**Massage robot for salons**

**Who and why**
- Beauty and wellness salons want to give long radio-frequency (RF) massages without tiring staff.
- The product is a massage robot: a six-axis arm with an RF head, a depth camera and a touch screen, on a wheeled cart beside the couch.

**Performance**
- Reach: at least 800 mm from shoulder to last wrist joint.
- Payload: 5 kg, counting everything on the tool face.
- Joint speed: up to 180°/s.
- The head presses with up to 80 N, and is dragged over the skin with up to 40 N.
- RF: 100 W at 470 kHz. Heating must stop if any spot touching the skin reaches 43 °C.

**Safety**
- Client and operator each have a stop control.
- The arm must stay up when power fails, and staff must be able to free the client without mains.
- The cart must not tip at full reach.

**Size and handling**
- Floor space: at most 800 × 900 mm with the wheels turned any way, leads aside.
- Mass: at most 140 kg.
- Staff lean on the push handle: 500 N downward.

**Environment**
- Heated indoor rooms; massage oil and gel; daily wiping.
- The head comes off for cleaning without dismantling the arm.

**Must fit**
- Tool face: ISO 9409-1-50-4-M6.
- Screen: 15.6 inch, VESA 75.
- Mains: 230 V, C14 inlet, rated 800 W.

**Business**
- 300 a year.
- Middle-priced professional equipment: cost matters, but after safety.
- We have turning, milling, sheet-metal, welding and paint shops, and regular suppliers of castings, forgings, extrusions, mouldings, rubber, printed parts, circuit boards and motion components.

## Design

**What the arm has to hold**

I start with the shoulder. An upper arm of 418 mm, a forearm of 387 and a wrist step of 102 put the last wrist joint 907 mm out. The 5 kg payload, taken at the tool face up to 0.93 m out, alone asks about 5 × 9.81 × 0.93 = 46 N m. With the links' own weight I estimate 107 N m at J2, still to be tested. At the elbow the same sum gives about 42 N m.

The first axis leans 25° towards the client, so J1 carries gravity too: 107 × sin 25° = 45 N m. Drag of 40 N at 0.9 m adds 36, which makes 81.

In the wrist, J4 has the hard case. Pressing acts 102 mm off its axis and drag about 210 mm away: 80 × 0.102 + 40 × 0.21 = 17 N m. J5 sees only the drag, 8.4 N m. J6 sees little, because the head is centred on it.

**Two joint sizes, not one or six**

One joint size would be simplest to stock. The small size peaks at 28 N m and can't hold the shoulder. The large size throughout adds about 1.4 kg of bought parts to each wrist joint. Three of those at some 0.84 m add 35 N m to J2, bringing it to 142 against a peak of 150. So J1 to J3 share a large joint, 116 mm across, and J4 to J6 a small one, 76 across.

Both have the same layout: a 100-to-1 strain wave reducer with its own crossed roller bearing, a frameless motor on a hollow shaft, a spring-applied brake, two encoder rings and a drive board under the cap. The flexspline is held and the circular spline drives, so the ratio is 101.

| | J1 to J3 | J4 to J6 |
|---|---|---|
| Needed, worst joint | 107 N m | 17 N m |
| Rated / peak | 87 / 150 | 10 / 28 |
| Motor torque × 101, before losses | 126 | 25 |
| Brake torque × 101 | 202 | 40 |

At 180°/s the motors turn at 30 × 101 = 3,030 rpm. Their rated power over rated torque gives 320 rad/s, or 3,056 rpm, so they reach it only if those rounded ratings are exact. J2 and J4 exceed their ratings in the worst case but not their peaks. Massages are long, though, and the thermistor in each winding guards only the motor. J2 passes its rating only with the full 5 kg: sensor and head weigh under 1.5, which leaves 107 − 3.5 × 9.81 × 0.93 = 75 N m, and pressing on the client takes off more. J4 is overloaded by the massage itself, so the small joint needs the next larger reducer in a wider housing, with a motor to match after losses; J2's load and the tipping sum must then be worked out with the added weight. The reducers' life is to be tested. The roller bearings' moment ratings need the reducer maker's confirmation.

**Links and housings**

The T-shaped housings and the elbow are A356, sand cast round a core and milled from their open ends. At 300 to 900 of a kind a year, a pattern suits them better than a pressure die. The round drive parts are turned from 6061, and the shafts from 42CrMo4, because a lip seal runs on them.

Each output flange enters a collar on the neighbouring link and is held by ten radial M3 screws under a rubber band. At 150 N m each takes 150 / 0.05 / 10 = 300 N. With the band off, a straight driver reaches them from the side.

The arm tubes are drawn 6061 with 3 mm walls, 86 and 73 mm across. The upper one sees about 8 MPa at its turned lap, so stiffness and matching the housings set its diameter. The laps are bonded, and a dowel through each keeps the joint axes parallel.

The large and wrist caps are needed 900 and 600 times a year, which pays for ABS moulds. The single deep cap for the camera is printed in nylon.

**Where the cables go**

Power, bus, stop and release leads run through the hollow joints. The tool cable doesn't fit: it is 8 mm thick, and the wrist's wire tube has an 8 mm bore that already holds at least four leads. It runs outside with the camera cable, in a 35 mm corrugated hose clamped to both tubes. A free loop of 1,015 mm behind the shoulder needs 785 when taut, and one of 515 at the elbow needs 380. The price is joint travel: the controller keeps J3 to ±160° from straight and the others to ±170° or less. There are no hard stops.

**A head that gives**

A rigid head would load one edge whenever the skin curves. I put a TPU bellows with a 2.5 mm wall between head and arm, and a bought six-axis force sensor behind it to measure the push. I estimate 0.4 mm of squeeze at 80 N and 1° of tilt under full drag, both to be tested. A nose inside the bellows stops the head after 3 mm.

Eight polished 316 electrodes stand in an acetal head, each sealed by an O-ring and fitted with a thermistor. The bought generator cuts out on a broken thermistor lead, or at a temperature that can be set up to 43 °C. The skin warms before the thermistors do, so the cut-out must be set below 43 °C, by a margin found in a test. Two M3 set screws and a plug release the head. Its leads lie in a coil, so it can be held off while the plug is worked.

**A cart that stays down**

A load-bearing shell would save a frame, but polypropylene is over a hundred times softer than steel and the arm would sway. The arm's foot therefore bolts to a welded frame of laser-cut S235, and the 4 mm shell covers it and holds only light fittings. The shell is rotationally moulded, which makes the bulging hollow form without a core to withdraw.

The base plate is 20 mm steel, nearly 50 kg, and serves as ballast. With castors set at 45° in its rounded corners, 32 mm in from the edge, the wheels could stand only 141 mm from the middle at worst, and the 95 kg cart would resist tipping with 131 N m. That is too close to the arm's 107. Lobes at the corners set the castors 540 mm apart. The lever becomes 240 mm sideways and the resistance 224 N m; forwards it is about 250, with the cart's weight taken over the plate's middle.

The handle slides onto two steel sleeves bolted through the shell to the frame. A central 500 N puts 250 N on each, 115 mm out, or 29 N m. The M8 screw must hold the 20 mm sleeve down with about 2.9 kN, against the 16 or so that tightening gives an M8 of grade 8.8. The 12 mm bar behind it twists at about 23 MPa, where S235 yields at some 136 in shear.

**Stopping and letting go**

The stop button, the client's hand switch and the computer each open a two-channel safety relay. It cuts 48 V, and with it the RF, and also a separate 24 V line that at work alone feeds brakes and gate drivers. Energy returned by the motors therefore can't hold the brakes open.

Four hold-to-run buttons on a small battery release the brakes: one for the wrist and one for each large joint. The boards short the large motors while released, so a joint should sink at no more than 5°/s. I expect about 130 N at the head to lift the arm off a client. Both figures need a test.

**Building and servicing it**

Each joint is built on the bench: bearings on the shaft, shaft into the motor case, motor into the housing, then reducer, brake, encoders and board. The frame gets its electrics before the shell is lowered over it. The arm then goes on from the foot outward, and caps close once the leads are plugged in. In service, a joint opens from its cap down to the brake, while side doors and a rear panel reach the cart's units.

**Check against the brief**

- Reach: met, 907 mm against 800.
- Payload of 5 kg: met only within peak torque. With all 5 kg at full reach J2 carries 107 N m against a rating of 87, so holding it for long is missed: J2 needs the next larger reducer and motor, unless the buyer, still to be asked, needs that load only for short spells. With the head alone it stays within its rating, to be checked again with the heavier wrist. The reducer bearings' moment ratings are to be confirmed.
- Speed of 180°/s: not shown. One joint at a time, within its rated torque, has under 1% of speed in hand; the motors' maker must confirm 3,030 rpm at 48 V under load, or wind them for more, and it is to be tested. J2 at its rating then gives 87 × 3.14 = 273 W before losses, within the 450 W that the controller allows the motors with the RF off. The six are rated at 1,440 W together, so they can't all run at full load and full speed at once; the brief doesn't ask for that.
- 80 N with 40 N of drag: met for short strokes; J4 is over its rating, so long massages at full load are missed until the small joint is stronger.
- RF power: met by the generator's rating, 100 W at 470 kHz. 43 °C cut-out: missed until it is set lower; skin temperature to be tested.
- Stops: met, a button on the cart and a hand switch for the client. Holding without power: met, the brakes hold 202 and 40 N m against 107 and 17. Freeing the client: to be tested.
- Tipping: met by calculation, at least 224 against 107 N m, or 145 with 40 N of drag at shoulder height; to be tested with the arm moving.
- Floor space: met, about 700 × 760 mm against 800 × 900, on the floor with castors and pedals turned outward; screen and arm overhang it.
- Mass: met, estimated at 114 kg against 140.
- Handle: met by calculation, 2.9 kN against 16 at each screw.
- Oil, gel and wiping: electrodes and joints are sealed, except J5. There the camera stands in its lid with an open gap of 0.3 mm, above the drive board, and needs a seal round it and under the lid; then to be tested.
- Heated rooms: the temperatures inside the cart and the joints are still to be worked out.
- Head removal: met, two screws and a plug. Tool face, screen and inlet: met, four M6 on a 50 mm circle, 15.6 inch on VESA 75, and C14.
- 800 W: not shown yet, even with a cap on the motors' power. Fully loaded, the supplies' outputs alone would add up to 800 W, and losses come on top. The 24 V side takes up to 200 W, and the generator up to 192 through its 4 A fuse. The controller therefore holds the motors to 280 W while the head heats: at an assumed 85% in the supplies, (200 + 192 + 280) / 0.85 = 791 W. That is only 1% under the limit, so the supplies' real losses must be known and the cap lowered to suit before release; the draw during a massage is to be tested. With the RF off the controller allows the motors 450 W. That slows fast free moves, not strokes: 40 N of drag at 1 m/s takes only 40 W.
- 300 a year: the processes suit it. Price: not costed.

**Open points**

Not yet in the model that follows, and holding up its release:
- the stronger small joint;
- a stronger J2, or the buyer's answer on short spells with 5 kg;
- the seals at the camera;
- the motors' winding, unless their maker confirms 3,030 rpm under load;
- the final cap on the motors' power, which waits for the supplies' real losses;
- the cut-out's lower setting, which waits for the test of skin temperature.

design.py (build123d, millimetres) builds the pieces and their assembly, and ends with product, the parts list, where each made piece names the folder of its shop programs. Its other words: bodies: what moves as one, the first standing still; joins: how the copies of a body hold; joints: a tree, each at 0 in the pose drawn; couples: gears, screws, belts and cables; cables: drawn only; order: each copy with the way it comes from, and how far; show: about six seconds of the product at work; yearly: how many are made in a year; spec: the ratings, loads, sizes and flows of such a product; drives: what moves each axis; tools: tool points with their payload. Part 1 of 5:

FILE: design.py
"""Massage robot: a six-axis arm with a radio-frequency head, a depth camera and a screen, on an egg-shaped cart."""
import functools
import math

from build123d import *


# ---------------------------------------------------------------- fits and standard sizes
SLIP = 0.02  # off the radius of a spigot
PRESS = 0.01  # on the radius of a pressed seat
BOND = 0.05  # glue line
LAP_BOND = 0.1  # glue line in the tubes' laps
RETAINED = 0.015  # on the radius of a seat that retaining compound fills
LEAD = 0.5  # lead-in chamfer
BREAK = 0.3  # broken edge
PITCH = {2: 0.4, 2.5: 0.45, 3: 0.5, 4: 0.7, 5: 0.8, 6: 1, 8: 1.25, 12: 1.75}
CLEAR = {2: 2.4, 2.5: 2.9, 3: 3.4, 4: 4.5, 5: 5.5, 6: 6.6, 8: 9}
SOCKET_HEAD = {2.5: (4.5, 2), 3: (5.5, 2.5), 4: (7, 3), 5: (8.5, 4), 6: (10, 5), 8: (13, 6)}  # ISO 4762: head, key
PAN_HEAD = {2.2: (4.2, 1.8), 2.5: (5, 2.1), 2.9: (5.5, 2.4), 3: (5.6, 2.4), 3.9: (7.4, 3.2), 4: (8, 3.1), 5: (9.5, 3.7)}  # head, its height
LOCK_NUT = {4: (7, 3.2, 5), 12: (18, 10.8, 14.4)}  # ISO 10511: flats, body, with its ring
SUNK_HEAD = {2.5: (5.6, 1.5), 3: (6.72, 2)}  # ISO 10642: head, key
CROSS_SUNK_HEAD = {2: 4.4}  # ISO 7046
SET_KEY = {2: 0.9, 3: 1.5, 6: 3}  # ISO 4026

# ---------------------------------------------------------------- axes
SHOULDER_HEIGHT = 960  # J2 above the floor
LEAN = 25  # J1 leans towards the client
UPPER_ARM = 418
FOREARM = 387
ELBOW_OFFSET = 116  # from the upper arm's centre line to the forearm's
POSE = (0, -66.3, -41.2, 102, 92.5)
RATIO = 101  # 100 to 1 strain wave gear with its flexspline held

# ---------------------------------------------------------------- joints
# A joint's origin is where its port's axis meets its own; +z points to the cap, +x to the port.
SEAM_TILT = 16  # the cap's seam rises towards the port
COLLAR_SCREWS = (30, 60, 90, 120, 150, -150, -120, -90, -60, -30)  # M3, five a side under the band
COLLAR_SINK = 0.25  # their heads lie below the collar's surface
PILLARS = (45, 135, 225, 315)
BRAKE_SCREWS = (60, 180, 300)
SLIDE_RING = 0.5  # thickness, in a gap of 1
GASKET, GASKET_GAP = 3, 2.2  # closed-cell foam, as cut and as squeezed
SKIRT_PLAY, BAND_STRETCH = 0.6, 0.5  # on the radius: a cap over its casting, a band on its collar
BEARING_FLOAT = 0.3  # behind the bearings whose bonded outer rings take up the stack
BOARD = 1.6
PEG_D, PEG_BEHIND, PLUG = 3, 4.6, 7.7  # pegs of the Micro-Fit sockets, and how far a plug stands out of its socket
HALL_Y, SMALL_PLUG = 10.5, 2  # the socket for Hall sensors, thermistor and brake, and its plug
TEACH_SOCKET_AT = (-9.5, 7.5)  # on the wrists' boards
READER_SOCKET, HEADER_PINS = (8, 2.5, 8.5), 3  # it takes the drive board's header, 6 pins at 1.27
WIRE, LANE = 1.8, 1.9  # a core of 0.75 mm2 or a twisted pair of 0.25 mm2, and their spacing
CAP_DRAFT = 0.6  # of the skirt
FLAT = 0.5  # depth of the flats that drive the wave generator and the brake disc
DIAPHRAGM, DIAPHRAGM_ROOM = 0.4, 1.1  # of the flexspline, and the room behind it
CASE_DOWEL, CASE_DOWEL_HOLE = (3, 10), 3.2  # clocks the motor case in its housing
RING_SCREW, RING_SCREW_TURN, RING_HUB = (2, 3), 160, 3.5  # set screw of an encoder ring, and the hub that holds it
PILLAR_SLOT = (1, 1.2)  # for a screwdriver
BAND_LINE_GROOVE = (0.5, 0.25)  # the fine lines round the bands
FACE_GROOVE = {1: (1.5, 0.75), 1.5: (2, 1.15)}  # an O-ring's cord: width and depth of its groove in a face


class Large:
    """J1 to J3."""
    name = "Large"
    step = 132  # to the centre of the joint at its port
    barrel_r, sleeve_r = 57.5, 58.1  # below and above the crease
    crease_z, crease_angle = -23, 29
    nose_z, nose_bead = -58, 3.5
    port_root_r, port_r, blend = 55.3, 57, 5
    collar_r, band_r, band_z, band_lines = 54.5, 57.3, -67, (1.7,)
    seam_z, skirt, bead_r, bead_h = 44, 2.8, 60.8, 8
    cap_r, cap_top_r, cap_z, cap_edge, cap_wall = 58.5, 56.8, 84, 5, 2.4
    pillar_r, pillar_d, recess_r, recess = 48.5, 4, 5, 3
    align_z = -70.5  # alignment screw
    socket_r, socket_z, collar_screw = 50, -73.5, 10  # takes the output flange
    room_r, port_wall, port_bore_r = 54, 4.2, 46
    seat_z, seat_top, pilot_r = -15, -2, 42  # ring that carries the drive
    slot_w, slot_r, dowel_turn = 12, 46.5, 105  # its slot, which lets the motor's leads pass, and its dowel
    web_z, pocket_r, lip = -61, 41.5, 2  # output flange
    out_z, out_r, out_count, out_screw = -56, 37, 12, 12  # output face of the reducer and its screws
    gear_r, spline_r, teeth_r = 55, 42.5, 31.5  # size 25 hat reducer: 110 across, screws on 102
    race_z, hat_z, gear_z, hat_r = -41.5, -27, -23, 40
    bolt_d, bolt_r, bolt_count, bolt_start, bolt_length = 4, 51, 12, 0, 35
    cam_z, cam_top = -55, -44  # wave generator
    case_z, case_r, case_top, rear_z = -21, 38, 24, 15  # motor case
    front_top = -18  # the front flange's spigot ends here, in the case
    stator_r, stack_z, stack, overhang, rim = 35, -11.5, 18, 5, 2  # frameless motor 70 x 18
    gap_r, air, rotor_r, slots, poles = 25.5, 0.6, 20, 18, 20
    lead_z, lead_hole = 10.5, 7  # where the motor's leads leave the case
    bearing, bearing_name = (30, 42, 7), "6806"
    tube_bearing, tube_bearing_name = (17, 23, 4), "6703"
    seal_r, seal_h, hub_r = 20, 5, 24  # lip seal 28 x 40 x 5
    out_seal, hat_seal = (64, 1.5), (85, 1.5)  # O-rings on the reducer's two faces, inside their screws
    shaft_bore_r, shaft_top = 10.5, 47
    brake_r, brake_top, brake_bolt_r, brake_bolt, brake_screw = 33, 42, 30, 3, 25
    ring_r, ring_h = 24, 3.5  # encoder rings
    tube_r, tube_bore_r, tube_top = 9.5, 7, 58  # wire tube
    pillars, stud, post_d, cap_screw = (50, 10, 15), 8, 7, 12
    board_r, board_hole_r, reader_hole_r, notch_r, notch_w = 53.4, 9, 11, 39, 22
    phase_d, hall_d, pegs = 1.8, 2, (-5.35, 5.35)  # a phase wire, the Hall lead, and the pegs of a trunk socket
    bend, down_r, plug_h, phase_y, phase_pitch, link_y = 8, 50, 4, -6.5, 3.5, 33  # the leads' ways and sockets
    rated, peak = 87, 150  # N m at the joint


class Wrist:
    """J4 to J6."""
    name = "Wrist"
    step = 102
    barrel_r, sleeve_r = 37.5, 38.1
    crease_z, crease_angle = -23, 27
    nose_z, nose_bead = -44, 0
    port_root_r, port_r, blend = 35.9, 37.3, 4
    collar_r, band_r, band_z, band_lines = 35.3, 37.6, -54, (1.3, 2.3)
    seam_z, skirt, bead_r, bead_h = 28.4, 1.8, 40, 5.5
    cap_r, cap_top_r, cap_z, cap_edge, cap_wall = 38.3, 37.4, 55, 4, 1.9
    pillar_r, pillar_d, recess_r, recess = 30.3, 2.5, 3.2, 2.5
    align_z = None
    socket_r, socket_z, collar_screw = 32, -60, 8
    room_r, port_wall, port_bore_r = 34.2, 3.8, 29
    seat_z, seat_top, pilot_r = -15, -7, 27.5
    slot_w, slot_r, dowel_turn = 10, 33, 90
    web_z, pocket_r, lip = -47, 25.5, 1.5
    out_z, out_r, out_count, out_screw = -43, 22, 8, 10
    gear_r, spline_r, teeth_r = 35, 25, 18  # size 14 hat reducer: 70 across, screws on 64
    race_z, hat_z, gear_z, hat_r = -34, -25, -21.5, 25
    bolt_d, bolt_r, bolt_count, bolt_start, bolt_length = 3, 32, 8, 22.5, 25
    cam_z, cam_top = -42, -35
    case_z, case_r, case_top, rear_z = -19.5, 26.8, 9, 3.5
    front_top = -17
    stator_r, stack_z, stack, overhang, rim = 25, -12, 8, 4, 1.6  # frameless motor 50 x 8
    gap_r, air, rotor_r, slots, poles = 17.5, 0.5, 13, 12, 14
    lead_z, lead_hole = -0.5, 5
    bearing, bearing_name = (20, 27, 4), "6704"
    tube_bearing, tube_bearing_name = (10, 15, 4), "6700"
    seal_r, seal_h, hub_r = 13, 4, 15.5  # lip seal 18 x 26 x 4
    out_seal, hat_seal = (37, 1), (55, 1)
    shaft_bore_r, shaft_top = 6.5, 27
    brake_r, brake_top, brake_bolt_r, brake_bolt, brake_screw = 24, 23, 21, 2.5, 20
    ring_r, ring_h = 16, 2.5
    tube_r, tube_bore_r, tube_top = 6, 4, 37
    pillars, stud, post_d, cap_screw = (35, 10, 8), 6, 5, 8
    board_r, board_hole_r, reader_hole_r, notch_r, notch_w = 33.8, 4.7, 7, 28, 17
    phase_d, hall_d, pegs = 1.4, 1.6, (0,)
    bend, down_r, plug_h, phase_y, phase_pitch, link_y = 5.4, 32.6, 3.7, -4, 3, 29
    rated, peak = 10, 28


for j in (Large, Wrist):  # sizes that follow from those above
    j.collar_z = j.nose_z - 1  # the collar's end
    j.screw_z = (j.collar_z + j.band_z) / 2  # the collar's screws
    j.bore_r = j.gear_r + 0.1  # the housing round the reducer
    j.journal_r, j.bearing_r, j.bearing_h = j.bearing[0] / 2, j.bearing[1] / 2, j.bearing[2]
    j.lip_r = j.bearing_r - (j.bearing_r - j.journal_r) / 3  # shoulders touch one ring only
    j.shoulder_r = j.journal_r + (j.bearing_r - j.journal_r) / 3
    j.spigot_z = j.hat_z + DIAPHRAGM + DIAPHRAGM_ROOM  # the front flange's spigot ends here, in the flexspline
    j.front_bearing_z = j.front_top - j.bearing_h
    j.seal_z = j.front_bearing_z - 1 - j.seal_h
    j.hub_z = j.seal_z - 1.5
    j.stack_top = j.stack_z + j.stack
    j.brake_seat_r, j.end_r = j.journal_r - 0.5, j.journal_r - 1
    j.track_r, j.cam_seat_r = j.journal_r - 1, j.journal_r - 2  # the front bearing passes clear over the seal's track, and the seal's lip over the wave generator's seat
    j.journal_z = j.front_bearing_z - LEAD
    j.tube_seat_r = j.tube_bearing[0] / 2
    j.tube_bearing_z = j.shaft_top - j.tube_bearing[2]
    j.reader_z = j.seat_top + j.pillars[0]
    j.board_z = j.reader_z + BOARD + j.pillars[1]
    j.output_ring_z = j.reader_z + BOARD + 1
    j.mouth_x, j.mouth_y = j.down_r - j.bend - PLUG, j.bend + PLUG  # of the sockets that face the notches, and of the one that faces the wire tube
    j.boss_z = j.board_z + BOARD + j.pillars[2]

RIB_PITCH, RIB_GROOVE, RIB_DEPTH = 6, 2.6, 1  # grooves across the large caps
RIB_PATCH = {-15: 22, -9: 33, -3: 40, 3: 46, 9: 51}  # these stop at the smooth patch, so far from the middle
RIB_SHORT, RIB_SHORT_END = (33, 39), 28  # these stop short of the screws

# ---------------------------------------------------------------- links
ARM_PORT_X, ARM_PORT_R = 70.5, 58.2  # flat port of the shoulder and elbow housings
ARM_ALIGN_X = 64
ARM_BOLT_R, ARM_BOLT_LENGTH, ARM_COUNTERBORE = 50.6, 20, 7.5
ARM_BOLTS = [90 * k + side for k in range(4) for side in (-15, 15)]
ARM_COLLAR, ARM_COLLAR_NECK_R, ARM_COLLAR_SEAT = 31, 46.5, 11
ARM_THREAD = 10.5
ARM_SPIGOT, ARM_SPIGOT_BORE_R, ARM_TUBE_STOP = 11, 40, 3
ALIGN_SEAT = 0.8  # spot face under an alignment screw
UPPER_TUBE_D, FORE_TUBE_D = 86, 73
TUBE_WALL = 3
FORE_TUBE_X, FORE_TUBE_END = 68, 317
FORE_SPIGOT, FORE_SPIGOT_BORE_R = 22, 29.5
LAP_SKIM = 0.3  # turned off a drawn tube where it is bonded
LAP_DOWEL, ARM_DOWEL, FORE_DOWEL, LAP_DOWEL_AT = 4, 16, 8, 11  # a dowel through each lap: diameter, lengths, and how far from the tube's end
ELBOW_ROOT_R = 35.5  # the elbow's arm, where it leaves the dome
ELBOW_DOME_Z, ELBOW_CROWN, ELBOW_DOME_R, ELBOW_DOME_EDGE, ELBOW_WALL = -38.5, 1.2, 36, 26, 4.2
FOOT_Z, FOOT_R, FOOT_PLATE, FOOT_BOLT_R = -96, 74.5, 10, 66  # 149 foot, four M8 on 132, two dowels 8
FOOT_BOLTS, FOOT_DOWELS, FOOT_DOWEL, FOOT_NECK_R = (45, 135, 225, 315), (0, 180), 8, 56.5
FOOT_SLOT = (10, 8.04)  # the second dowel stands in a slot that points at the first, so their pitch is free by 1 each way

# ---------------------------------------------------------------- camera cap on J5
CAMERA_CAP_Z, CAMERA_LID_Z, CAMERA_CAP_R, CAMERA_LID_EDGE = 63.5, 73.5, 38, 3
CAMERA_WINDOW = (50, 12)
CAMERA_LENSES, CAMERA_LENS, CAMERA_PROJECTOR_X = (20, -4.5, -18.5), 9, 9
CAMERA_LID_SCREW_R, CAMERA_LID_SCREWS = 27, (90, 210, 330)
CAMERA_DEPTH, CAMERA_EAR_Y, CAMERA_EAR_Z = 11, 11, 65
CAMERA_CABLE_Z, CAMERA_CABLE_D, CAMERA_CABLE_HOLE, BUSH_LONG = 55, 4.5, 6.5, 7
CLIP_BAND, CLIP_REACH, CLIP_WIDE = 1.2, 12, 10  # P-clip for a cable of 8
TOOL_CLIP_R, TOOL_CLIP_TURN, TOOL_CLIP_Z, TOOL_CLIP_SLANT = 45, 50, 45, 30  # the tool cable's clip, on the cap's far side
CLIP_PAD, CLIP_PAD_X, CLIP_CHEEK, CLIP_PILOT = (20, 14, 3), -8, (8, 2), (3, 7.6)  # its pad, the cheeks that keep it from turning, and the hole for its screw

# ---------------------------------------------------------------- tool, along J6
TOOL_R, FLANGE_Z, SENSOR_Z = 37.5, -71, -100
FLANGE_BOLT_R, FLANGE_RECESS, FLANGE_RECESS_DEPTH, FLANGE_WAY = 25, 31.5, 5, 14  # ISO 9409-1-50-4-M6
FLANGE_TURN, FLANGE_BOLTS, SENSOR_BOLTS = 30, (45, 135, 225, 315), (0, 90, 180, 270)
SENSOR_SEAT = 7  # under the heads of its screws
SENSOR_SOCKET, SENSOR_SOCKET_X = (6, 8, 8), -4.5  # in its bore
RING_GROOVE_R, RING_GROOVE, RING_Z = 35.5, 4, -120.5
RING_STEP, RING_STEP_DEPTH = 2, 0.3  # the fine line beside its groove
RING_FLOOR, RING_ROOM_R = 5, 30.5
BUTTON_Z, TOOL_CABLE_Z, TOOL_CABLE_TURN, TOOL_CABLE_D, TOOL_CABLE_HOLE = -112.5, -112, 90, 8, 10
TOOL_CORES_D = 4.5  # the tool cable's eleven cores in a soft sleeve
BUTTON_THREAD, BUTTON_PITCH, BUTTON_SEAT = 12, 0.75, 14.5
SEAT_BOLT_R, SEAT_BOLTS, SEAT_FLOOR_Z, SEAT_COUNTERBORE = 34, (30, 120, 210, 300), -134, 6
SEAT_NECK_Z, SEAT_SHOULDER_Z, SEAT_R, SEAT_Z = -131, -136, 49.6, -152
CLAMP_R, CLAMP_BORE_R, CLAMP_H, CLAMP_SCREW_R, CLAMP_SCREWS = 48, 36.5, 3, 42, (0, 60, 120, 180, 240, 300)
BELLOWS_LIP, BELLOWS_SQUEEZE, BELLOWS_WALL = 2, 0.25, 2.5  # TPU of 90 Shore A: 80 N press it in by 0.4, and 40 N of drag tilt the head by 1 degree
NOSE_R, NOSE_BORE_R, HEAD_TRAVEL = 28, 25, 3  # the seat's nose stands in the bellows, and stops the head ring after that travel
BELLOWS_RIM_R, BELLOWS_HOLE_R, LIP_ROOM = 45, 20.3, 0.8  # beside each lip its ring lands on a stop
BELLOWS_WAVES = ((36, -155), (33, -159.5), (35.3, -163.5), (32.5, -168), (34.5, -173))  # crests and roots
HEAD_BACK_Z, HEAD_WAIST_Z, HEAD_Z, HEAD_R, HEAD_BACK_R, HEAD_FACE_R = -176.5, -186.5, -205.5, 50.5, 46, 45
HEAD_BORE_R, HEAD_PLAY, HEAD_BACK, HEAD_ROOM_R, HEAD_FRONT = 40, 0.05, 11, 37, 7
HEAD_PINS, HEAD_PIN_Z, HEAD_PIN_R, HEAD_PIN, HEAD_PIN_HOLE = (45, 225), -180, 46.5, 10, 3.2  # two M3 set screws lock the head on its back
HEAD_SEAL, HEAD_SEAL_Z, HEAD_GROOVE = (77, 2), -184.5, 2.65  # O-ring
HEAD_BOLT_R, HEAD_BOLTS, HEAD_RING_R, HEAD_RING_H, HEAD_WAY_R = 24, (30, 90, 150, 210, 270, 330), 28, 4, 18
ELECTRODE_R, ELECTRODES = 29.5, [22.5 + 45 * k for k in range(8)]
ELECTRODE_LONG, ELECTRODE_WIDE, ELECTRODE_NARROW, ELECTRODE_CORNER, ELECTRODE_EDGE, ELECTRODE_RISE = 16, 23, 13, 4.5, 4, 7
ELECTRODE_SINK, ELECTRODE_THREAD = 2.5, 5.5
ELECTRODE_SEAL, ELECTRODE_SEAL_SEAT = (4, 1.5), (7.2, 1.15)  # O-ring round each screw, and its counterbore
TAG, TAG_LONG, WAVE_WASHER = 0.3, 12, 0.5
PROBE, PROBE_AT, PROBE_DEEP, PROBE_HOLE, PROBE_SEAT = (2.5, 14), (2.5, 6), 7, 2.7, 2.47  # a thermistor in each electrode, held and sealed by a reamed seat in the head's wall
HEAD_SOCKET, HEAD_SOCKET_FLANGE, HEAD_PLUG = (21, 9, 17), 1.5, (18.8, 6.8, 14)  # 12 poles at 3

# ---------------------------------------------------------------- hose
HOSE_R, HOSE_RIB, HOSE_PITCH = 17.5, 1.1, 4
HOSE_BORE_R = 15.7
UPPER_CLAMP, FORE_CLAMP = (261, -68, 22), (79, -60, 6)  # the hose's centre at each clamp, on its link
# Its way on each link: before the clamp, after it, and the headings of its two ends.
UPPER_HOSE = ((115, -115, -26), (152, -102, 8), (202, -78, 23)), ((338, -78, 24), (409, -88, 16), (468, -116, -10)), ((0.59, 0.11, 0.8), (0.71, -0.59, -0.37))
FORE_HOSE = ((-30, -82, -42), (15, -67, -7)), ((145, -57, 8), (237, -57, 8)), ((0.67, 0.22, 0.71), (1, 0, 0))
CLAMP_WALL, CLAMP_STRAP, CLAMP_NECK, CLAMP_SLIT = 2.4, 12, 13, 1.5
UPPER_CLAMP_LONG, FORE_CLAMP_LONG = 25, 21
CUFF_R, CUFF_LONG, CUFF_GRIP = 19.5, 28, 22
CUFF_LATCHES, CUFF_LATCH_Z, CUFF_LATCH = (12, 192), -3, (2.5, 5, 0.8)  # the dents over its two latches

# ---------------------------------------------------------------- cart
# Sections of the shell: height at y = 0, slope, front, back, half width, fullness.
SHELL = (
    (870.6, 25, -77, 137, 150, 2.4),
    (845, 21, -105, 236, 168, 2.4),
    (800, 15, -121, 330, 184, 2.4),
    (730, 9, -130, 412, 196, 2.5),
    (620, 3, -143, 464, 200, 2.6),
    (480, 0, -158, 486, 212, 2.8),
    (300, 0, -190, 495, 235, 3),
    (120, 0, -225, 500, 255, 3.2),
)
SHELL_WALL, SHELL_EDGE = 4, 10
INSERT_HOLE, INSERT_FLANGE = 7, (12, 2.2)  # M5 inserts, pressed in from inside
DECK_Z = -81  # the shell's flat top, along J1
DECK_HOLE_R = 80
CHEEK_AT, CHEEK_R, CHEEK_BLEND = (132, 280, 776), 69, 32  # bulges that carry the handle
NOOK_Y, NOOK_Z, NOOK_R = 328, 715, 20  # room for the fingers behind the handle
HANDLE_D, HANDLE_X, HANDLE_Z, HANDLE_LEG, HANDLE_BEND = 38, 156, 777, 44, 65
HANDLE_BORE, HANDLE_BORE_DEEP, HANDLE_HOLE = 20, 38, 24  # it slides onto two sleeves, which are bolted to the frame through the shell
HANDLE_SPACER, HANDLE_SPACER_D, HANDLE_LOCK, HANDLE_LOCK_AT = 35, 19.9, (6, 8), 15  # the sleeves, and the set screws that hold it on them
HANDLE_BAR, HANDLE_BAR_END_R = 12, 10
START_AT, START_FACING = (130, 270, 881.5), (0.64, 0.42, 0.64)
STOP_AT, STOP_FACING = (-180.5, 40, 780), (-0.98, -0.18, 0.07)  # on the operator's side, below the screen
RELEASE_PLACES = {  # a button opens these brakes while it is held: its place, and the way it faces
    "wrist": ((-159.5, -29, 770), (-0.87, -0.48, 0.04)),
    "J3": ((-166, -32, 710), (-0.9, -0.43, 0.05)),
    "J2": ((-169, -32, 650), (-0.92, -0.4, 0.06)),
    "J1": ((-174.5, -32, 590), (-0.92, -0.37, 0.1)),
}
RELEASE_TABS = {"NO": -4, "common": 0, "NC": 4}  # of its changeover contact
START_HOLE, STOP_HOLE = 19.5, 22.5
STOP_SEAT_R, RELEASE_SEAT_R, HOSE_SEAT_R, SEAT_FLARE = 22, 17, 29, 15  # shallow flats in the shell
POST_AT, POST_D, POST_HOLE, POST_STUD = (0, 296), 35, 40, 30
PIVOT_D, PIVOT_DEEP, PIVOT_COLLAR, POST_LOCK = 20, 30, 12, (6, 8)  # the screen's arm plugs into the post, and a set screw holds it
HOSE_AT, HOSE_FACING = (-194.5, 180, 742), (-1, 0.03, 0.05)  # the hose is fast here, on the flank below what J1 swings round
HOSE_THREAD, HOSE_HOLE, HOSE_FLATS, HOSE_FITTING_H = 40, 40.5, 46, 30  # M40 x 1.5
LEAD_HOLE_AT, LEAD_HOLE, WRAP_D = (-118, 280), 22, 12
POST_SLEEVE, LEAD_SLEEVE = (889, 927), (862, 906)  # the heights between which the rubber sleeves seal those two holes
SLEEVE_STRETCH, SLEEVE_SQUEEZE = 0.025, 0.4  # the share by which their bores are under size, and on the radius in the shell
PANEL = ((-81, 149, -121, 111), (-72, 140, -116, 107), (-66, 131, -109, 99), (-63.5, 118, -97, 89))  # height along J1, half width, front, back
PANEL_FULL, PANEL_HOLE_R, PANEL_SEAM = 2.4, 61, 0.3
PANEL_WALL, MAGNET_AT, MAGNET_D, MAGNET_H = 2.5, ((100, -45), (100, 40)), 10, 3
FLOOR_Z, FLOOR, FLOOR_SIZE, FLOOR_Y, FLOOR_LAP = 100, 20, (470, 680, 140), 130, 25  # base plate, which is the ballast
FLOOR_SCREWS = [(side * x, FLOOR_Y + end * y) for x, y in ((222, 130), (80, 327)) for side in (-1, 1) for end in (-1, 1)]
FLOOR_VENTS = [(side * 150, FLOOR_Y + y) for side in (-1, 1) for y in (-110, 0, 110)]
FLOOR_VENT = (80, 22)
VENT_SCREEN, VENT_SCREEN_SLOTS, VENT_SCREEN_SCREWS = (36, 320, 1), (1.6, 3.2, 7), (-55, 55)  # sheet; width, pitch and count of its slots; its screws
MAINS_CLIPS, MAINS_SLEEVE, FLOOR_THREAD = ((42, 350), (42, 220)), 8, 8  # the mains wires are clipped to the base plate
CASTORS = [(side * 270, FLOOR_Y + end * 300) for side in (-1, 1) for end in (-1, 1)]
CASTOR_LOBE, CASTOR_LOBE_BLEND = 64, 30  # of the base plate
FRAME_X, FRAME_SHEET, FRAME_FRONT, FRAME_BACK, FRAME_WEB_Y = 70, 5, -90, 322, -15
TOP_PLATE, TOP_PLATE_WAY, SHELF_Z, SHELF = (180, 170, 12), 60, 800, (170, 76, 12)
FRAME_WINDOW_AT, FRAME_WINDOW = (150, 720), (190, 90, 25)
PLATE_CORNER, EARTH_AT, EARTH_WASHER = 6, (290, 420), 0.5
REAR_Y, REAR_Z, REAR_PANEL, REAR_LAP = 478, 270, (160, 220, 2), 16  # service panel
REAR_SCREWS = [(x, y) for x in (-72, 72) for y in (-102, 0, 102)]
DOOR_AT, DOOR_LEAN, DOOR, DOOR_SHEET = (199, 155, 410), 6, (290, 520, 20), 3  # a service door in a recess on each side
DOOR_LAP, DOOR_PLAY, DOOR_FLARE, DOOR_EDGE = 16, 3, 25, 3
DOOR_SCREWS = [(x, y) for x in (-137, 137) for y in (-230, 0, 230)]
FAN_Y, FAN_PITCH, FAN_SLOTS, INLET_Y, INLET_CUTOUT = 42, 71.5, 9, -55, (27.5, 47.5)  # fan 80 x 25 and C14 inlet
PANEL_EARTH = (-40, INLET_Y)
CLIENT_SWITCH_AT, CLIENT_SWITCH = (52, 45), (24, 80)  # the client's own stop switch, parked on the rear panel
CLIENT_GLAND_AT, CLIENT_GLAND_HOLE, CLIENT_LEAD = (45, -78), 12.2, 5


class DriveSupply:  # 48 V
    size, at, side, holes, thread, depth, screw, terminals = (225, 124, 41), (100, 300), 1, (75, 25), 4, 4, 8, 9


class LogicSupply:  # 24 V
    size, at, side, holes, thread, depth, screw, terminals = (215, 115, 30), (100, 535), -1, (75, 25), 4, 4, 8, 9


class Computer:
    size, at, side, holes, sockets = (260, 220, 55), (150, 310), -1, (138, 90), 7


class Generator:
    size, at, side, holes, sockets = (200, 220, 70), (150, 535), 1, (108, 90), 3


class SafetyRelay:
    size, at, side, holes, sockets = (90, 90, 75), (240, 540), -1, (53, 22), 8


class Shunt:  # takes what the motors give back as they brake
    size, at, side, holes, sockets = (110, 70, 35), (240, 260), 1, (63, 22), 1


class FuseBlock:
    size, at, side, holes, sockets = (90, 130, 40), (100, 535), -1, (53, 40), 10


class Battery:  # opens the brakes when the power is off
    size, at, side, holes, sockets = (90, 110, 55), (100, 300), 1, (53, 40), 2


CASED = (Computer, Generator, SafetyRelay, Shunt, FuseBlock, Battery)
UNIT_FLANGE, UNIT_SOCKET, UNIT_SOCKET_DEEP = 2, 8.5, 6

# ---------------------------------------------------------------- screen
SCREEN_PLACE, SCREEN_TURN, SCREEN_TILT, SCREEN_ROLL = (-246.7, 202.6, 1159.5), 104.3, 36.7, 3.9
SCREEN_W, SCREEN_LOW, SCREEN_HIGH, SCREEN_BACK, SCREEN_RIM, SCREEN_FRONT = 370, -138, 97, 2.5, 21, 32
SCREEN_SEAM, SCREEN_SEAM_GROOVE, RESET_HOLE_AT = 25, 0.7, (-36, -65)
SPEAKER_AT, SPEAKER_ROWS, SPEAKER_PITCH, SPEAKER_SLOT = (123, -97), (2, 3, 4, 3, 4, 3, 4, 3, 2), (12, 3.4), (4.5, 1.6)
VESA, VESA_SMALL = 100, 75
TILT_Y, HEAD_BEHIND, SWIVEL_D, SWIVEL_Z, SWIVEL_TOP = -26, 43, 44, 1113, 1163
SCOOP_R, SCOOP_Z, SWIVEL_SCREW_Z, TILT_SCREW_AT = 18.5, 1149, 1129, (25, 1127)
LINK_H, LINK_DROP = 46, 44


# ================================================================ places
def port(distance):
    """From a joint to the output of the joint at its port; +x there points to the first one's cap."""
    return Pos(distance, 0, 0) * Rot(0, 90, 0) * Rot(0, 0, 180)


def polar(r, angle):
    return r * math.cos(math.radians(angle)), r * math.sin(math.radians(angle))


def around(r, angles, z=0, down=False):
    """Places on a bolt circle, facing +z or -z."""
    return [Rot(0, 0, a) * Pos(r, 0, z) * Rot(180 * down, 0, 0) for a in angles]


def radial(r, angles, z):
    """Places on a cylinder, facing outward."""
    return [Rot(0, 0, a) * Pos(r, 0, z) * Rot(0, 90, 0) for a in angles]


def spaced(count, start=0):
    return [start + 360 * k / count for k in range(count)]


def corners(x, y):
    return [(a * x, b * y) for a in (-1, 1) for b in (-1, 1)]


def seam(j, above=0):
    """The slanted plane of a cap's seam."""
    return Plane(Pos(0, 0, j.seam_z + above) * Rot(0, -SEAM_TILT, 0))


def on_frame(unit, outside):
    """A unit's place on a side plate. The cased units' sockets look up, the supplies' terminals down."""
    out = unit.side if outside else -unit.side
    return Plane((unit.side * (FRAME_X + FRAME_SHEET * outside), *unit.at), (0, 0, 1 if unit in CASED else -1), (out, 0, 0)).location


J1 = Pos(0, 0, SHOULDER_HEIGHT) * Rot(LEAN, 0, 0)
OUT1 = J1 * Rot(0, 0, 90 + POSE[0])
OUT2 = J1 * port(Large.step)
J2 = OUT2 * Rot(0, 0, POSE[1])
J3 = J2 * Pos(UPPER_ARM, 0, 0) * Rot(0, 0, 180)
OUT3 = J3 * Rot(0, 0, POSE[2])
ELBOW = OUT3 * Pos(0, 0, -ELBOW_OFFSET)
J4 = ELBOW * Pos(FOREARM, 0, 0) * Rot(0, 180, 0)
OUT4 = J4 * Rot(0, 0, POSE[3])
J5 = OUT4 * port(Wrist.step).inverse()
OUT5 = J5 * Rot(0, 0, POSE[4])
J6 = OUT5 * port(Wrist.step).inverse()
ADAPTER = J4 * port(Wrist.step)
FLANGE = J6 * Rot(0, 0, FLANGE_TURN)
ALONG_X = Rot(0, 90, 0)
Large.at, Large.out, Large.collars = (J1, J2, J3), (OUT1, OUT2, OUT3), (OUT1, OUT2, OUT3)
Wrist.at, Wrist.out, Wrist.collars = (J4, J5, J6), (OUT4, OUT5, FLANGE), (OUT4, OUT5, FLANGE, ADAPTER)
ARM_COLLARS = [at * port(ARM_PORT_X) for at in (J2, J3)]
SCREEN = Pos(SCREEN_PLACE) * Rot(0, 0, SCREEN_TURN) * Rot(SCREEN_TILT, SCREEN_ROLL, 0)
UNROLL = Rot(0, -SCREEN_ROLL, 0)
SWIVEL = Pos(*SCREEN_PLACE[:2], 0) * Rot(0, 0, SCREEN_TURN) * Pos(0, -HEAD_BEHIND, 0)
LINK_WAY = SWIVEL.position - Vector(POST_AT)
LINK = Pos(POST_AT) * Rot(0, 0, math.degrees(math.atan2(LINK_WAY.Y, LINK_WAY.X)))
POST_TOP = SWIVEL_Z - 1 - LINK_DROP - LINK_H
START = Plane(START_AT, z_dir=START_FACING).location
STOP, HOSE_EXIT, *RELEASES = (Plane(at, z_dir=facing).location for at, facing in ((STOP_AT, STOP_FACING), (HOSE_AT, HOSE_FACING), *RELEASE_PLACES.values()))
REAR = Plane((0, REAR_Y, REAR_Z), (-1, 0, 0), (0, 1, 0)).location
DOORS = [Plane((side * DOOR_AT[0], *DOOR_AT[1:]), (0, side, 0), (side, 0, math.tan(math.radians(DOOR_LEAN)))).location for side in (1, -1)]
HANDLE_ENDS = [Plane((side * HANDLE_X, NOOK_Y, HANDLE_Z), z_dir=(0, -1, 0)).location for side in (-1, 1)]
HANDLE_LOCKS = [Plane((side * (HANDLE_X - HANDLE_D / 2), NOOK_Y + HANDLE_LOCK_AT, HANDLE_Z), z_dir=(-side, 0, 0)).location for side in (-1, 1)]
MAGNETS = [Pos(side * x, y, DECK_Z) for side in (1, -1) for x, y in MAGNET_AT]
TOOL_BUTTON = radial(TOOL_R - 1, [0], BUTTON_Z)[0]
TOOL_CLIP = radial(TOOL_CLIP_R, [TOOL_CLIP_TURN], TOOL_CLIP_Z)[0] * Rot(0, 0, TOOL_CLIP_SLANT)


# ================================================================ helpers
def outline(*points, plane=Plane.XY):
    """A polygon. A third number breaks that corner: a chamfer, or, if it is negative, a radius."""
    with BuildSketch() as sketch:
        Polygon(*[p[:2] for p in points], align=None)
        for x, y, size in (p for p in points if len(p) == 3):
            corner = sketch.vertices().sort_by_distance((x, y, 0))[0]
            chamfer(corner, size) if size > 0 else fillet(corner, -size)
    return plane * sketch.sketch


def profile(*points):
    """Half the section of a round piece, through (radius, z)."""
    return outline(*points, plane=Plane.XZ)


def ring(inner, outer, low, high, edge=0):
    """The section of a plain ring or disc."""
    edge = (edge,) if edge else ()
    bore = edge if inner else ()
    return profile((inner, low, *bore), (outer, low, *edge), (outer, high, *edge), (inner, high, *bore))


UP, DOWN = (Align.CENTER, Align.CENTER, Align.MIN), (Align.CENTER, Align.CENTER, Align.MAX)


def drill(d, depth):
    """A hole down from each current location."""
    Cylinder(d / 2, depth, align=DOWN, mode=Mode.SUBTRACT)


def drill_blind(d, depth):
    """A hole down from each current location, with the drill's point."""
    drill(d, depth)
    with Locations((0, 0, -depth)):
        Cone(0, d / 2, 0.3 * d, align=DOWN, mode=Mode.SUBTRACT)


def tap(d, depth):
    """A blind thread down from each current location, drilled three pitches deeper."""
    drill(d, depth)
    drill(d - PITCH[d], depth + 3 * PITCH[d])


def countersink(d, depth, sink=0, head=None):
    """A hole for a countersunk screw whose head lies sink below each current location."""
    r = (head or SUNK_HEAD[d][0]) / 2 + sink
    drill(CLEAR[d], depth)
    with Locations((0, 0, 1)):
        Cone(0.5, r + 1, r + 0.5, align=DOWN, mode=Mode.SUBTRACT)


def collar_holes(j, at=Location()):
    """The ten countersunk holes of a collar."""
    with Locations(*[at * place for place in radial(j.collar_r, COLLAR_SCREWS, j.screw_z)]):
        countersink(3, j.collar_r - j.socket_r + 1, COLLAR_SINK)


def align_hole(at, depth):
    """The spot face and hole of an alignment screw; at lies on the surface."""
    with Locations(at * Pos(0, 0, 4)):
        drill(6, 4 + ALIGN_SEAT)
        drill(CLEAR[3], 4 + depth)


def collar(j):
    """The corners of a collar's section, from the floor of its socket to the foot of its band."""
    return (j.socket_r, j.socket_z), (j.socket_r, j.collar_z, LEAD), (j.collar_r, j.collar_z, BREAK), (j.collar_r, j.band_z)


def blend_edges(part):
    """The curves in which two round bodies meet."""
    return part.edges().filter_by(GeomType.BSPLINE)


# ================================================================ joint housings and caps
def port_sizes(j, flat):
    """Where a housing's port body ends, its radius there, and where its thick mouth begins."""
    return (ARM_PORT_X, ARM_PORT_R, ARM_PORT_X - 16) if flat else (j.step + j.band_z, j.port_r, j.step + j.socket_z - 3)


@functools.cache
def housing_skin(j, flat):
    """Barrel and port, blended, with the V-shaped crease and the bead at the nose; both ends of the barrel run long."""
    end, port_r, _ = port_sizes(j, flat)
    long = 1.4 * j.sleeve_r
    with BuildPart() as lower:  # what is taken off the sleeve below the crease
        drop = 2 * j.sleeve_r * math.tan(math.radians(j.crease_angle))
        extrude(profile((0, j.crease_z), (2 * j.sleeve_r, j.crease_z - drop), (2 * j.sleeve_r, -2 * long), (-2 * j.sleeve_r, -2 * long), (-2 * j.sleeve_r, j.crease_z - drop)), long, both=True)
        Cylinder(j.barrel_r, 5 * long, rotation=(0, 0, 180), mode=Mode.SUBTRACT)
        with Locations(ALONG_X):
            Cone(j.port_root_r + 0.5, j.port_root_r + 2 * (port_r - j.port_root_r + j.blend + 1), 2 * j.sleeve_r, align=UP, mode=Mode.SUBTRACT)
        if j.nose_bead:
            split(bisect_by=Plane.XY.offset(j.nose_z + j.nose_bead), keep=Keep.TOP)
    with BuildPart() as skin:
        Cylinder(j.sleeve_r, 2 * long, rotation=(0, 0, 180))
        with Locations(ALONG_X):
            Cone(j.port_root_r, port_r, end, align=UP)
        fillet(blend_edges(skin), j.blend)
        add(lower.part, mode=Mode.SUBTRACT)
    return skin.part


def port_room(j, flat, bore_r, reach):
    """The hollow of a port. The barrel's wall runs on below the drive's seat; above it is the cables' window."""
    end, port_r, mouth = port_sizes(j, flat)
    wide = j.port_root_r - j.port_wall
    with BuildPart() as room:
        revolve(outline((0, 0), (0, wide), (mouth - 4, wide + 1), (mouth, bore_r), (reach, bore_r), (reach, 0)), Axis.X)
        with Locations((0, 0, j.seat_top)):
            Cylinder(j.sleeve_r + 0.2, 2 * j.sleeve_r, align=DOWN, rotation=(0, 0, 180), mode=Mode.SUBTRACT)
        Cylinder(j.room_r - 1, 4 * j.sleeve_r, rotation=(0, 0, 180), mode=Mode.SUBTRACT)
    return room.part


def make_housing(j, flat=False):
    """The T-shaped housing. Its port is a collar for the next joint, or, if flat, a flange for the upper arm."""
    end, port_r, _ = port_sizes(j, flat)
    top = 2 * j.sleeve_r
    with BuildPart() as housing:
        add(housing_skin(j, flat))
        split(bisect_by=Plane.XY.offset(j.nose_z), keep=Keep.TOP)
        split(bisect_by=seam(j, j.skirt), keep=Keep.BOTTOM)
        if not flat:
            with Locations(port(j.step) * Pos(0, 0, j.band_z)):
                Cylinder(j.collar_r, j.collar_z - j.band_z, align=UP)
        # reducer bore, seat, pilot for the motor case, and the room round the motor
        revolve(profile((0, j.nose_z - 1), (j.bore_r + LEAD, j.nose_z - 1), (j.bore_r + LEAD, j.nose_z), (j.bore_r, j.nose_z + LEAD), (j.bore_r, j.seat_z), (j.pilot_r + LEAD, j.seat_z),
                        (j.pilot_r, j.seat_z + LEAD), (j.pilot_r, j.seat_top), (j.room_r, j.seat_top), (j.room_r, top), (0, top)).rotate(Axis.Z, 180), Axis.Z, mode=Mode.SUBTRACT)
        add(port_room(j, flat, j.port_bore_r, j.step), mode=Mode.SUBTRACT)
        with Locations(*around(j.bolt_r, spaced(j.bolt_count, j.bolt_start), j.seat_top)):
            drill(j.bolt_d, j.seat_top - j.seat_z)
        with Locations(*around(j.pillar_r, PILLARS, j.seat_top)):
            drill(j.pillar_d, j.seat_top - j.seat_z)
        with Locations(*around(j.bolt_r, [j.dowel_turn], j.seat_top)):
            drill(CASE_DOWEL_HOLE, j.seat_top - j.seat_z)
        with BuildSketch(Plane.XY.offset(j.seat_z)):  # the motor goes in with its leads in this slot
            with Locations((-j.slot_r / 2, 0)):
                SlotOverall(j.slot_r, j.slot_w)
        extrude(amount=j.seat_top - j.seat_z, mode=Mode.SUBTRACT)
        if flat:
            with Locations(port(end)):
                Cone(j.port_bore_r, j.port_bore_r + LEAD, LEAD, align=DOWN, mode=Mode.SUBTRACT)
                with Locations(*around(ARM_BOLT_R, ARM_BOLTS)):
                    tap(4, ARM_THREAD)
            align_hole(Pos(ARM_ALIGN_X, 0, port_r), port_r - j.port_bore_r + 1)
        else:
            with Locations(port(j.step) * Pos(0, 0, j.collar_z)):
                drill(2 * j.socket_r, j.collar_z - j.socket_z)
                Cone(j.socket_r, j.socket_r + LEAD, LEAD, align=DOWN, mode=Mode.SUBTRACT)
            collar_holes(j, port(j.step))
            if j.align_z:
                align_hole(Pos(j.step + j.align_z, 0, port_r), port_r - j.socket_r + 1)
    return housing.part


def cap_wall_r(j, z):
    """The outside of a cap's wall, which tapers to the top."""
    return j.cap_r + (j.cap_top_r - j.cap_r) * (z - j.seam_z) / (j.cap_z - j.seam_z)


def skirt_section(j, r):
    """A drafted cone that has the radius r where the seam is highest."""
    low, high = j.seam_z - j.bead_r / 2, j.seam_z + j.bead_r / 2
    lean = math.tan(math.radians(CAP_DRAFT))
    at = j.seam_z + j.bead_r * math.tan(math.radians(SEAM_TILT))
    return profile((0, low), (r + (at - low) * lean, low), (r + (at - high) * lean, high), (0, high))


def cap_bead(j):
    """The bead along a cap's seam, still solid."""
    with BuildPart() as bead:
        revolve(skirt_section(j, j.bead_r), Axis.Z)
        split(bisect_by=seam(j, j.bead_h), keep=Keep.BOTTOM)
        fillet(bead.faces().sort_by(Axis.Z)[-1].edges(), 0.8 * (j.bead_r - j.cap_r))
    return bead.part


def cap_rebate(j):
    """The room in the bead for the housing's rim and the gasket."""
    with BuildPart() as rebate:
        revolve(skirt_section(j, j.sleeve_r + SKIRT_PLAY), Axis.Z)
        split(bisect_by=seam(j, j.skirt + GASKET_GAP), keep=Keep.BOTTOM)
    return rebate.part


def cap_section(j, inset=0):
    low, top = j.seam_z - j.bead_r / 2, j.cap_z - inset
    return profile((0, low), (cap_wall_r(j, low) - inset, low), (cap_wall_r(j, top) - inset, top, inset - j.cap_edge), (0, top))


def cap_recesses(j, grow=0):
    """The four screws' recesses, which open outward."""
    with BuildSketch() as recesses:
        for x, y in (polar(j.pillar_r, a) for a in PILLARS):
            with Locations((x, y + math.copysign(10, y))):
                SlotCenterToCenter(20, 2 * (j.recess_r + grow), rotation=90)
    return recesses.sketch


def cap_grooves(j):
    with BuildSketch() as grooves:
        for x in range(-51, 52, RIB_PITCH):
            if x in RIB_PATCH:
                with Locations((x, RIB_PATCH[x] + 20), (x, -RIB_PATCH[x] - 20)):
                    SlotOverall(40, RIB_GROOVE, rotation=90)
            else:
                with Locations((x, 0)):
                    SlotOverall(2 * (RIB_SHORT_END if abs(x) in RIB_SHORT else j.bead_r), RIB_GROOVE, rotation=90)
    return grooves.sketch


def cap_room(j):
    """The inside of a cap, less the pads under its screws."""
    with BuildPart() as room:
        revolve(cap_section(j, j.cap_wall), Axis.Z)
        floor = j.cap_z - j.recess - j.cap_wall
        extrude(Plane.XY.offset(floor) * cap_recesses(j, 1.6), j.cap_z - floor, mode=Mode.SUBTRACT)
        with Locations(*around(j.pillar_r, PILLARS, j.boss_z)):
            Cone(j.pillar_d, j.pillar_d + 0.1, floor - j.boss_z + 0.5, align=UP, mode=Mode.SUBTRACT)
        add(cap_rebate(j))
    return room.part


def make_cap(j):
    with BuildPart() as cap:
        revolve(cap_section(j), Axis.Z)
        add(cap_bead(j))
        split(bisect_by=seam(j), keep=Keep.TOP)
        add(cap_room(j), mode=Mode.SUBTRACT)
        extrude(Plane.XY.offset(j.cap_z) * cap_recesses(j), -j.recess, mode=Mode.SUBTRACT)
        with Locations(*around(j.pillar_r, PILLARS, j.cap_z)):
            drill(CLEAR[j.pillar_d], j.cap_z - j.boss_z)
        if j is Large:
            extrude(Plane.XY.offset(j.cap_z) * cap_grooves(j), -RIB_DEPTH, mode=Mode.SUBTRACT)
    return cap.part

def clip_pad():  # z = 0 lies under the clip
    with BuildPart() as pad:
        with BuildSketch():
            with Locations((CLIP_PAD_X, 0)):
                RectangleRounded(*CLIP_PAD)
        extrude(amount=-TOOL_CLIP_R / 3)
        with Locations((-CLIP_REACH, 0)):
            Box(CLIP_CHEEK[0], CLIP_PAD[1], CLIP_CHEEK[1], align=UP)
            Box(CLIP_CHEEK[0], CLIP_WIDE + 0.4, CLIP_CHEEK[1], align=UP, mode=Mode.SUBTRACT)
    return pad.part


def make_camera_cap():
    """The deep cap of J5: the wrist cap's bead, a longer wall, a pad for the tool cable's clip, and lugs for the pillars and the lid."""
    j = Wrist
    inside = CAMERA_CAP_R - j.cap_wall
    with BuildPart() as cap:
        revolve(ring(0, CAMERA_CAP_R, 0, CAMERA_CAP_Z), Axis.Z)
        add(cap_bead(j))
        add(TOOL_CLIP * clip_pad())
        split(bisect_by=seam(j), keep=Keep.TOP)
        revolve(ring(0, inside, 0, CAMERA_CAP_Z), Axis.Z, mode=Mode.SUBTRACT)
        add(cap_rebate(j), mode=Mode.SUBTRACT)
        for r, angles, low, high in ((j.pillar_r, PILLARS, j.boss_z, j.cap_z - j.recess), (CAMERA_LID_SCREW_R, CAMERA_LID_SCREWS, CAMERA_CAP_Z - 7, CAMERA_CAP_Z)):
            with BuildSketch(Plane.XY.offset(low)):
                with Locations(*around(r + 10, angles)):
                    SlotCenterToCenter(20, 7)
                Circle(inside + 1, mode=Mode.INTERSECT)
            extrude(amount=high - low)
        with Locations(*around(j.pillar_r, PILLARS, CAMERA_CAP_Z)):
            drill(CLEAR[j.pillar_d], CAMERA_CAP_Z - j.boss_z)
        with Locations(*around(CAMERA_LID_SCREW_R, CAMERA_LID_SCREWS, CAMERA_CAP_Z)):
            drill(2.1, 7)
        with Locations(*radial(CAMERA_CAP_R, [0], CAMERA_CABLE_Z)):
            drill(CAMERA_CABLE_HOLE, j.cap_wall + 1)
        with Locations(TOOL_CLIP * Pos(-CLIP_REACH, 0)):
            drill(*CLIP_PILOT)
    return cap.part


def make_camera_lid():
    j = Wrist
    inside, ceiling = CAMERA_CAP_R - j.cap_wall, CAMERA_LID_Z - j.cap_wall
    with BuildPart() as lid:
        revolve(profile((0, CAMERA_LID_Z), (CAMERA_CAP_R, CAMERA_LID_Z, -CAMERA_LID_EDGE), (CAMERA_CAP_R, CAMERA_CAP_Z, BREAK), (inside, CAMERA_CAP_Z), (inside, ceiling, -1), (0, ceiling)), Axis.Z)
        with Locations(*around(CAMERA_LID_SCREW_R, CAMERA_LID_SCREWS, CAMERA_CAP_Z)):
            Cylinder(3.5, ceiling - CAMERA_CAP_Z, align=UP)
        with Locations(*around(CAMERA_EAR_Y, (90, 270), CAMERA_EAR_Z)):  # bosses for the camera
            Cylinder(3.2, ceiling - CAMERA_EAR_Z, align=UP)
            Cylinder(0.85, ceiling - CAMERA_EAR_Z, align=UP, mode=Mode.SUBTRACT)
        with Locations(*around(CAMERA_LID_SCREW_R, CAMERA_LID_SCREWS, CAMERA_LID_Z)):
            countersink(2.5, CAMERA_LID_Z - CAMERA_CAP_Z)
        with BuildSketch(Plane.XY.offset(CAMERA_LID_Z)):
            RectangleRounded(CAMERA_WINDOW[0] + 0.6, CAMERA_WINDOW[1] + 0.6, 1.3)
        extrude(amount=-j.cap_wall, mode=Mode.SUBTRACT)
    return lid.part


def gasket_outline(j):
    stretch = 1 / math.cos(math.radians(SEAM_TILT))
    with BuildSketch() as gasket:
        Ellipse(j.sleeve_r * stretch - 0.2, j.sleeve_r - 0.2)
        Ellipse((j.room_r + 0.6) * stretch, j.room_r + 0.6, mode=Mode.SUBTRACT)
    return gasket.sketch


def make_gasket(j):
    with BuildPart() as gasket:
        extrude(gasket_outline(j), GASKET)
    return gasket.part


def make_band(j):
    """The rubber band over a collar's screws; it is stretched on."""
    bore, (wide, deep) = j.collar_r - BAND_STRETCH, BAND_LINE_GROOVE
    lines = [(j.band_r - sunk, j.band_z + line + z) for line in j.band_lines for sunk, z in ((0, -wide / 2), (deep, 0), (0, wide / 2))]
    with BuildPart() as band:
        revolve(profile((bore, j.band_z), (j.band_r, j.band_z, -0.8), *lines, (j.band_r, j.collar_z, -0.8), (bore, j.collar_z)), Axis.Z)
    return band.part


def slide_ring_outline(j):
    with BuildSketch() as slide:
        Circle(j.barrel_r)
        Circle(j.socket_r + 0.3, mode=Mode.SUBTRACT)
    return slide.sketch


def make_slide_ring(j):
    with BuildPart() as slide:
        extrude(slide_ring_outline(j), SLIDE_RING)
    return slide.part


# ================================================================ the drive in each joint
def face_groove(seal, z, way):
    """The groove of an O-ring in the face at z; way points into the metal. The ring lies against its outer wall."""
    outer, (wide, deep) = seal[0] / 2 + seal[1], FACE_GROOVE[seal[1]]
    revolve(ring(outer - wide, outer, *sorted((z, z + way * deep))), Axis.Z, mode=Mode.SUBTRACT)


def output_flange_section(j):
    top, rim = j.out_z + j.lip, j.socket_r - SLIP
    return profile((j.tube_seat_r, j.web_z, LEAD), (j.pocket_r, j.web_z), (j.pocket_r, j.socket_z, LEAD), (rim, j.socket_z, LEAD), (rim, top, LEAD),
                   (j.spline_r, top, LEAD), (j.spline_r, j.out_z), (j.tube_seat_r, j.out_z, BREAK))


def flange_threads(j):
    """The places of the radial M3 threads in an output flange."""
    return radial(j.socket_r, COLLAR_SCREWS, j.screw_z) + (radial(j.socket_r, [0], j.align_z) if j.align_z else [])


def make_output_flange(j):
    with BuildPart() as flange:
        revolve(output_flange_section(j), Axis.Z)
        face_groove(j.out_seal, j.out_z, -1)
        with Locations(*around(j.out_r, spaced(j.out_count), j.out_z)):
            drill(CLEAR[j.bolt_d], j.out_z - j.web_z)
        with Locations(*flange_threads(j)):
            drill(3, j.socket_r - j.pocket_r + 1)
    return flange.part


def front_flange_section(j):
    seal_top, seat = j.seal_z + j.seal_h, j.bearing_r + RETAINED
    return profile((j.seal_r, j.hub_z, LEAD), (j.hub_r, j.hub_z, LEAD), (j.hub_r, j.spigot_z), (j.hat_r - SLIP, j.spigot_z, BREAK), (j.hat_r - SLIP, j.gear_z), (j.gear_r, j.gear_z, BREAK),
                   (j.gear_r, j.case_z, BREAK), (j.stator_r, j.case_z), (j.stator_r, j.front_top, BREAK), (seat, j.front_top, BREAK), (seat, j.front_bearing_z),
                   (j.lip_r, j.front_bearing_z), (j.lip_r, seal_top), (j.seal_r, seal_top))


def bolt_holes(j, z, depth):
    """The holes by which reducer, front flange and motor case are screwed to the housing."""
    with Locations(*around(j.bolt_r, spaced(j.bolt_count, j.bolt_start), z)):
        drill(CLEAR[j.bolt_d], depth)


def make_front_flange(j):  # adapter between flexspline and motor, with the front bearing and the seal
    with BuildPart() as flange:
        revolve(front_flange_section(j), Axis.Z)
        face_groove(j.hat_seal, j.gear_z, 1)
        bolt_holes(j, j.case_z, j.case_z - j.gear_z)
    return flange.part


def motor_case_section(j):
    bore, shoulder, pilot, bearing_top = j.stator_r + 0.025, j.stator_r - j.rim / 2, j.pilot_r - SLIP, j.rear_z + j.bearing_h + BEARING_FLOAT
    return profile((bore, j.case_z, BREAK), (j.gear_r, j.case_z, BREAK), (j.gear_r, j.seat_z, LEAD), (pilot, j.seat_z), (pilot, j.seat_z + 4, BREAK), (j.case_r, j.seat_z + 4),
                   (j.case_r, j.case_top, LEAD), (j.lip_r, j.case_top, BREAK), (j.lip_r, bearing_top), (j.bearing_r + RETAINED, bearing_top), (j.bearing_r + RETAINED, j.rear_z, BREAK),
                   (shoulder, j.rear_z), (shoulder, j.stack_top), (bore, j.stack_top))


def make_motor_case(j):  # holds the stator and the rear bearing, and carries the brake
    with BuildPart() as case:
        revolve(motor_case_section(j), Axis.Z)
        bolt_holes(j, j.seat_z, j.seat_z - j.case_z)
        with Locations(*around(j.bolt_r, [j.dowel_turn], j.seat_z)):
            drill(CASE_DOWEL[0] - 2 * PRESS, j.seat_z - j.case_z)
        with Locations(*around(j.brake_bolt_r, BRAKE_SCREWS, j.case_top)):
            drill(j.brake_bolt, j.case_top - j.rear_z)
        with Locations(*radial(j.case_r, [180], j.lead_z)):
            drill(j.lead_hole, j.case_r - j.stator_r + 3)
    return case.part


def shaft_section(j, stock=0):
    """stock is left on the two journals and the seal's track for grinding."""
    end, track, journal = j.cam_seat_r - RETAINED, j.track_r + stock, j.journal_r + PRESS / 2 + stock
    brake, rear, rotor = j.brake_seat_r - SLIP, j.end_r - SLIP, j.rotor_r - RETAINED
    low, high, counterbore = j.stack_z - 2, j.stack_top + 2, j.tube_bearing[1] / 2 + RETAINED
    return profile((j.shaft_bore_r, j.cam_z, BREAK), (end, j.cam_z, LEAD), (end, j.cam_top), (track, j.cam_top, LEAD), (track, j.journal_z),
                   (journal, j.journal_z, LEAD), (journal, j.front_top), (j.shoulder_r, j.front_top),
                   (j.shoulder_r, low - 1.5), (j.rotor_r + 1.5, low - 1.5, BREAK), (j.rotor_r + 1.5, low, BREAK), (rotor, low), (rotor, high, LEAD), (j.shoulder_r, high), (j.shoulder_r, j.rear_z),
                   (journal, j.rear_z), (journal, j.case_top + 0.5), (brake, j.case_top + 0.5), (brake, j.brake_top + 0.5), (rear, j.brake_top + 0.5), (rear, j.shaft_top, BREAK),
                   (counterbore, j.shaft_top, BREAK), (counterbore, j.tube_bearing_z - 2 * BEARING_FLOAT), (j.shaft_bore_r, j.tube_bearing_z - 2 * BEARING_FLOAT))


def drive_flat(r, low, high, mode=Mode.ADD):
    """The flat on a seat of the shaft, or in the hub that sits there."""
    with Locations((r - FLAT, 0, low)):
        Box(2 * FLAT, 2 * math.sqrt(2 * r * FLAT) + 1, high - low, align=(Align.MIN, Align.CENTER, Align.MIN), mode=mode)


def make_rotor_shaft(j):
    with BuildPart() as shaft:
        revolve(shaft_section(j), Axis.Z)
        drive_flat(j.cam_seat_r, j.cam_z, j.cam_top, Mode.SUBTRACT)
        drive_flat(j.brake_seat_r, j.case_top + 0.5, j.brake_top + 0.5, Mode.SUBTRACT)
    return shaft.part


def wire_tube_section(j):
    seat, foot = j.tube_seat_r + PRESS / 2, j.tube_seat_r - RETAINED
    return profile((j.tube_bore_r, j.web_z, BREAK), (foot, j.web_z, BREAK), (foot, j.out_z), (j.tube_r, j.out_z), (j.tube_r, j.tube_bearing_z), (seat, j.tube_bearing_z),
                   (seat, j.tube_top, BREAK), (j.tube_bore_r, j.tube_top, BREAK))


def make_wire_tube(j):  # turns with the output, shields the leads and carries the output's encoder ring
    with BuildPart() as tube:
        revolve(wire_tube_section(j), Axis.Z)
    return tube.part


def board_outline(j, hole_r):
    """Round, with a hole in the middle, a notch on each side and four holes for the pillars."""
    with BuildSketch() as board:
        Circle(j.board_r)
        Circle(hole_r, mode=Mode.SUBTRACT)
        with Locations(*around(j.notch_r + 10, (0, 180))):
            RectangleRounded(20, j.notch_w, 2, mode=Mode.SUBTRACT)
        with Locations(*around(j.pillar_r, PILLARS)):
            Circle(j.pillar_d / 2 + 0.15, mode=Mode.SUBTRACT)
    return board.sketch


def make_drive_board(j):
    with BuildPart() as board:
        extrude(board_outline(j, j.board_hole_r), BOARD)
        pegs = [at for peg in j.pegs for at in ((j.mouth_x - PEG_BEHIND, peg), (peg, j.mouth_y + PEG_BEHIND))] + [(PEG_BEHIND - j.mouth_x, j.phase_y)] * (j is Wrist)
        with Locations(*[(*at, BOARD) for at in pegs]):
            drill(PEG_D, BOARD)
    return board.part


def roller_track(j, play):
    """The V in which the crossed rollers carry the output."""
    r, z, size = j.spline_r + play, (j.race_z + j.hat_z) / 2, j.gear_r / 20
    return (r, z - size), (r + size * 0.6, z), (r, z + size)


def make_flexspline(j):
    wall = j.teeth_r - 0.7
    with BuildPart() as hat:
        revolve(profile((wall, j.cam_z), (j.teeth_r - 0.05, j.cam_z), (j.teeth_r - 0.05, j.hat_z), (j.gear_r, j.hat_z), (j.gear_r, j.gear_z, BREAK), (j.hat_r, j.gear_z, BREAK),
                        (j.hat_r, j.hat_z + DIAPHRAGM), (wall, j.hat_z + DIAPHRAGM)), Axis.Z)
        bolt_holes(j, j.gear_z, j.gear_z - j.hat_z)
    return hat.part
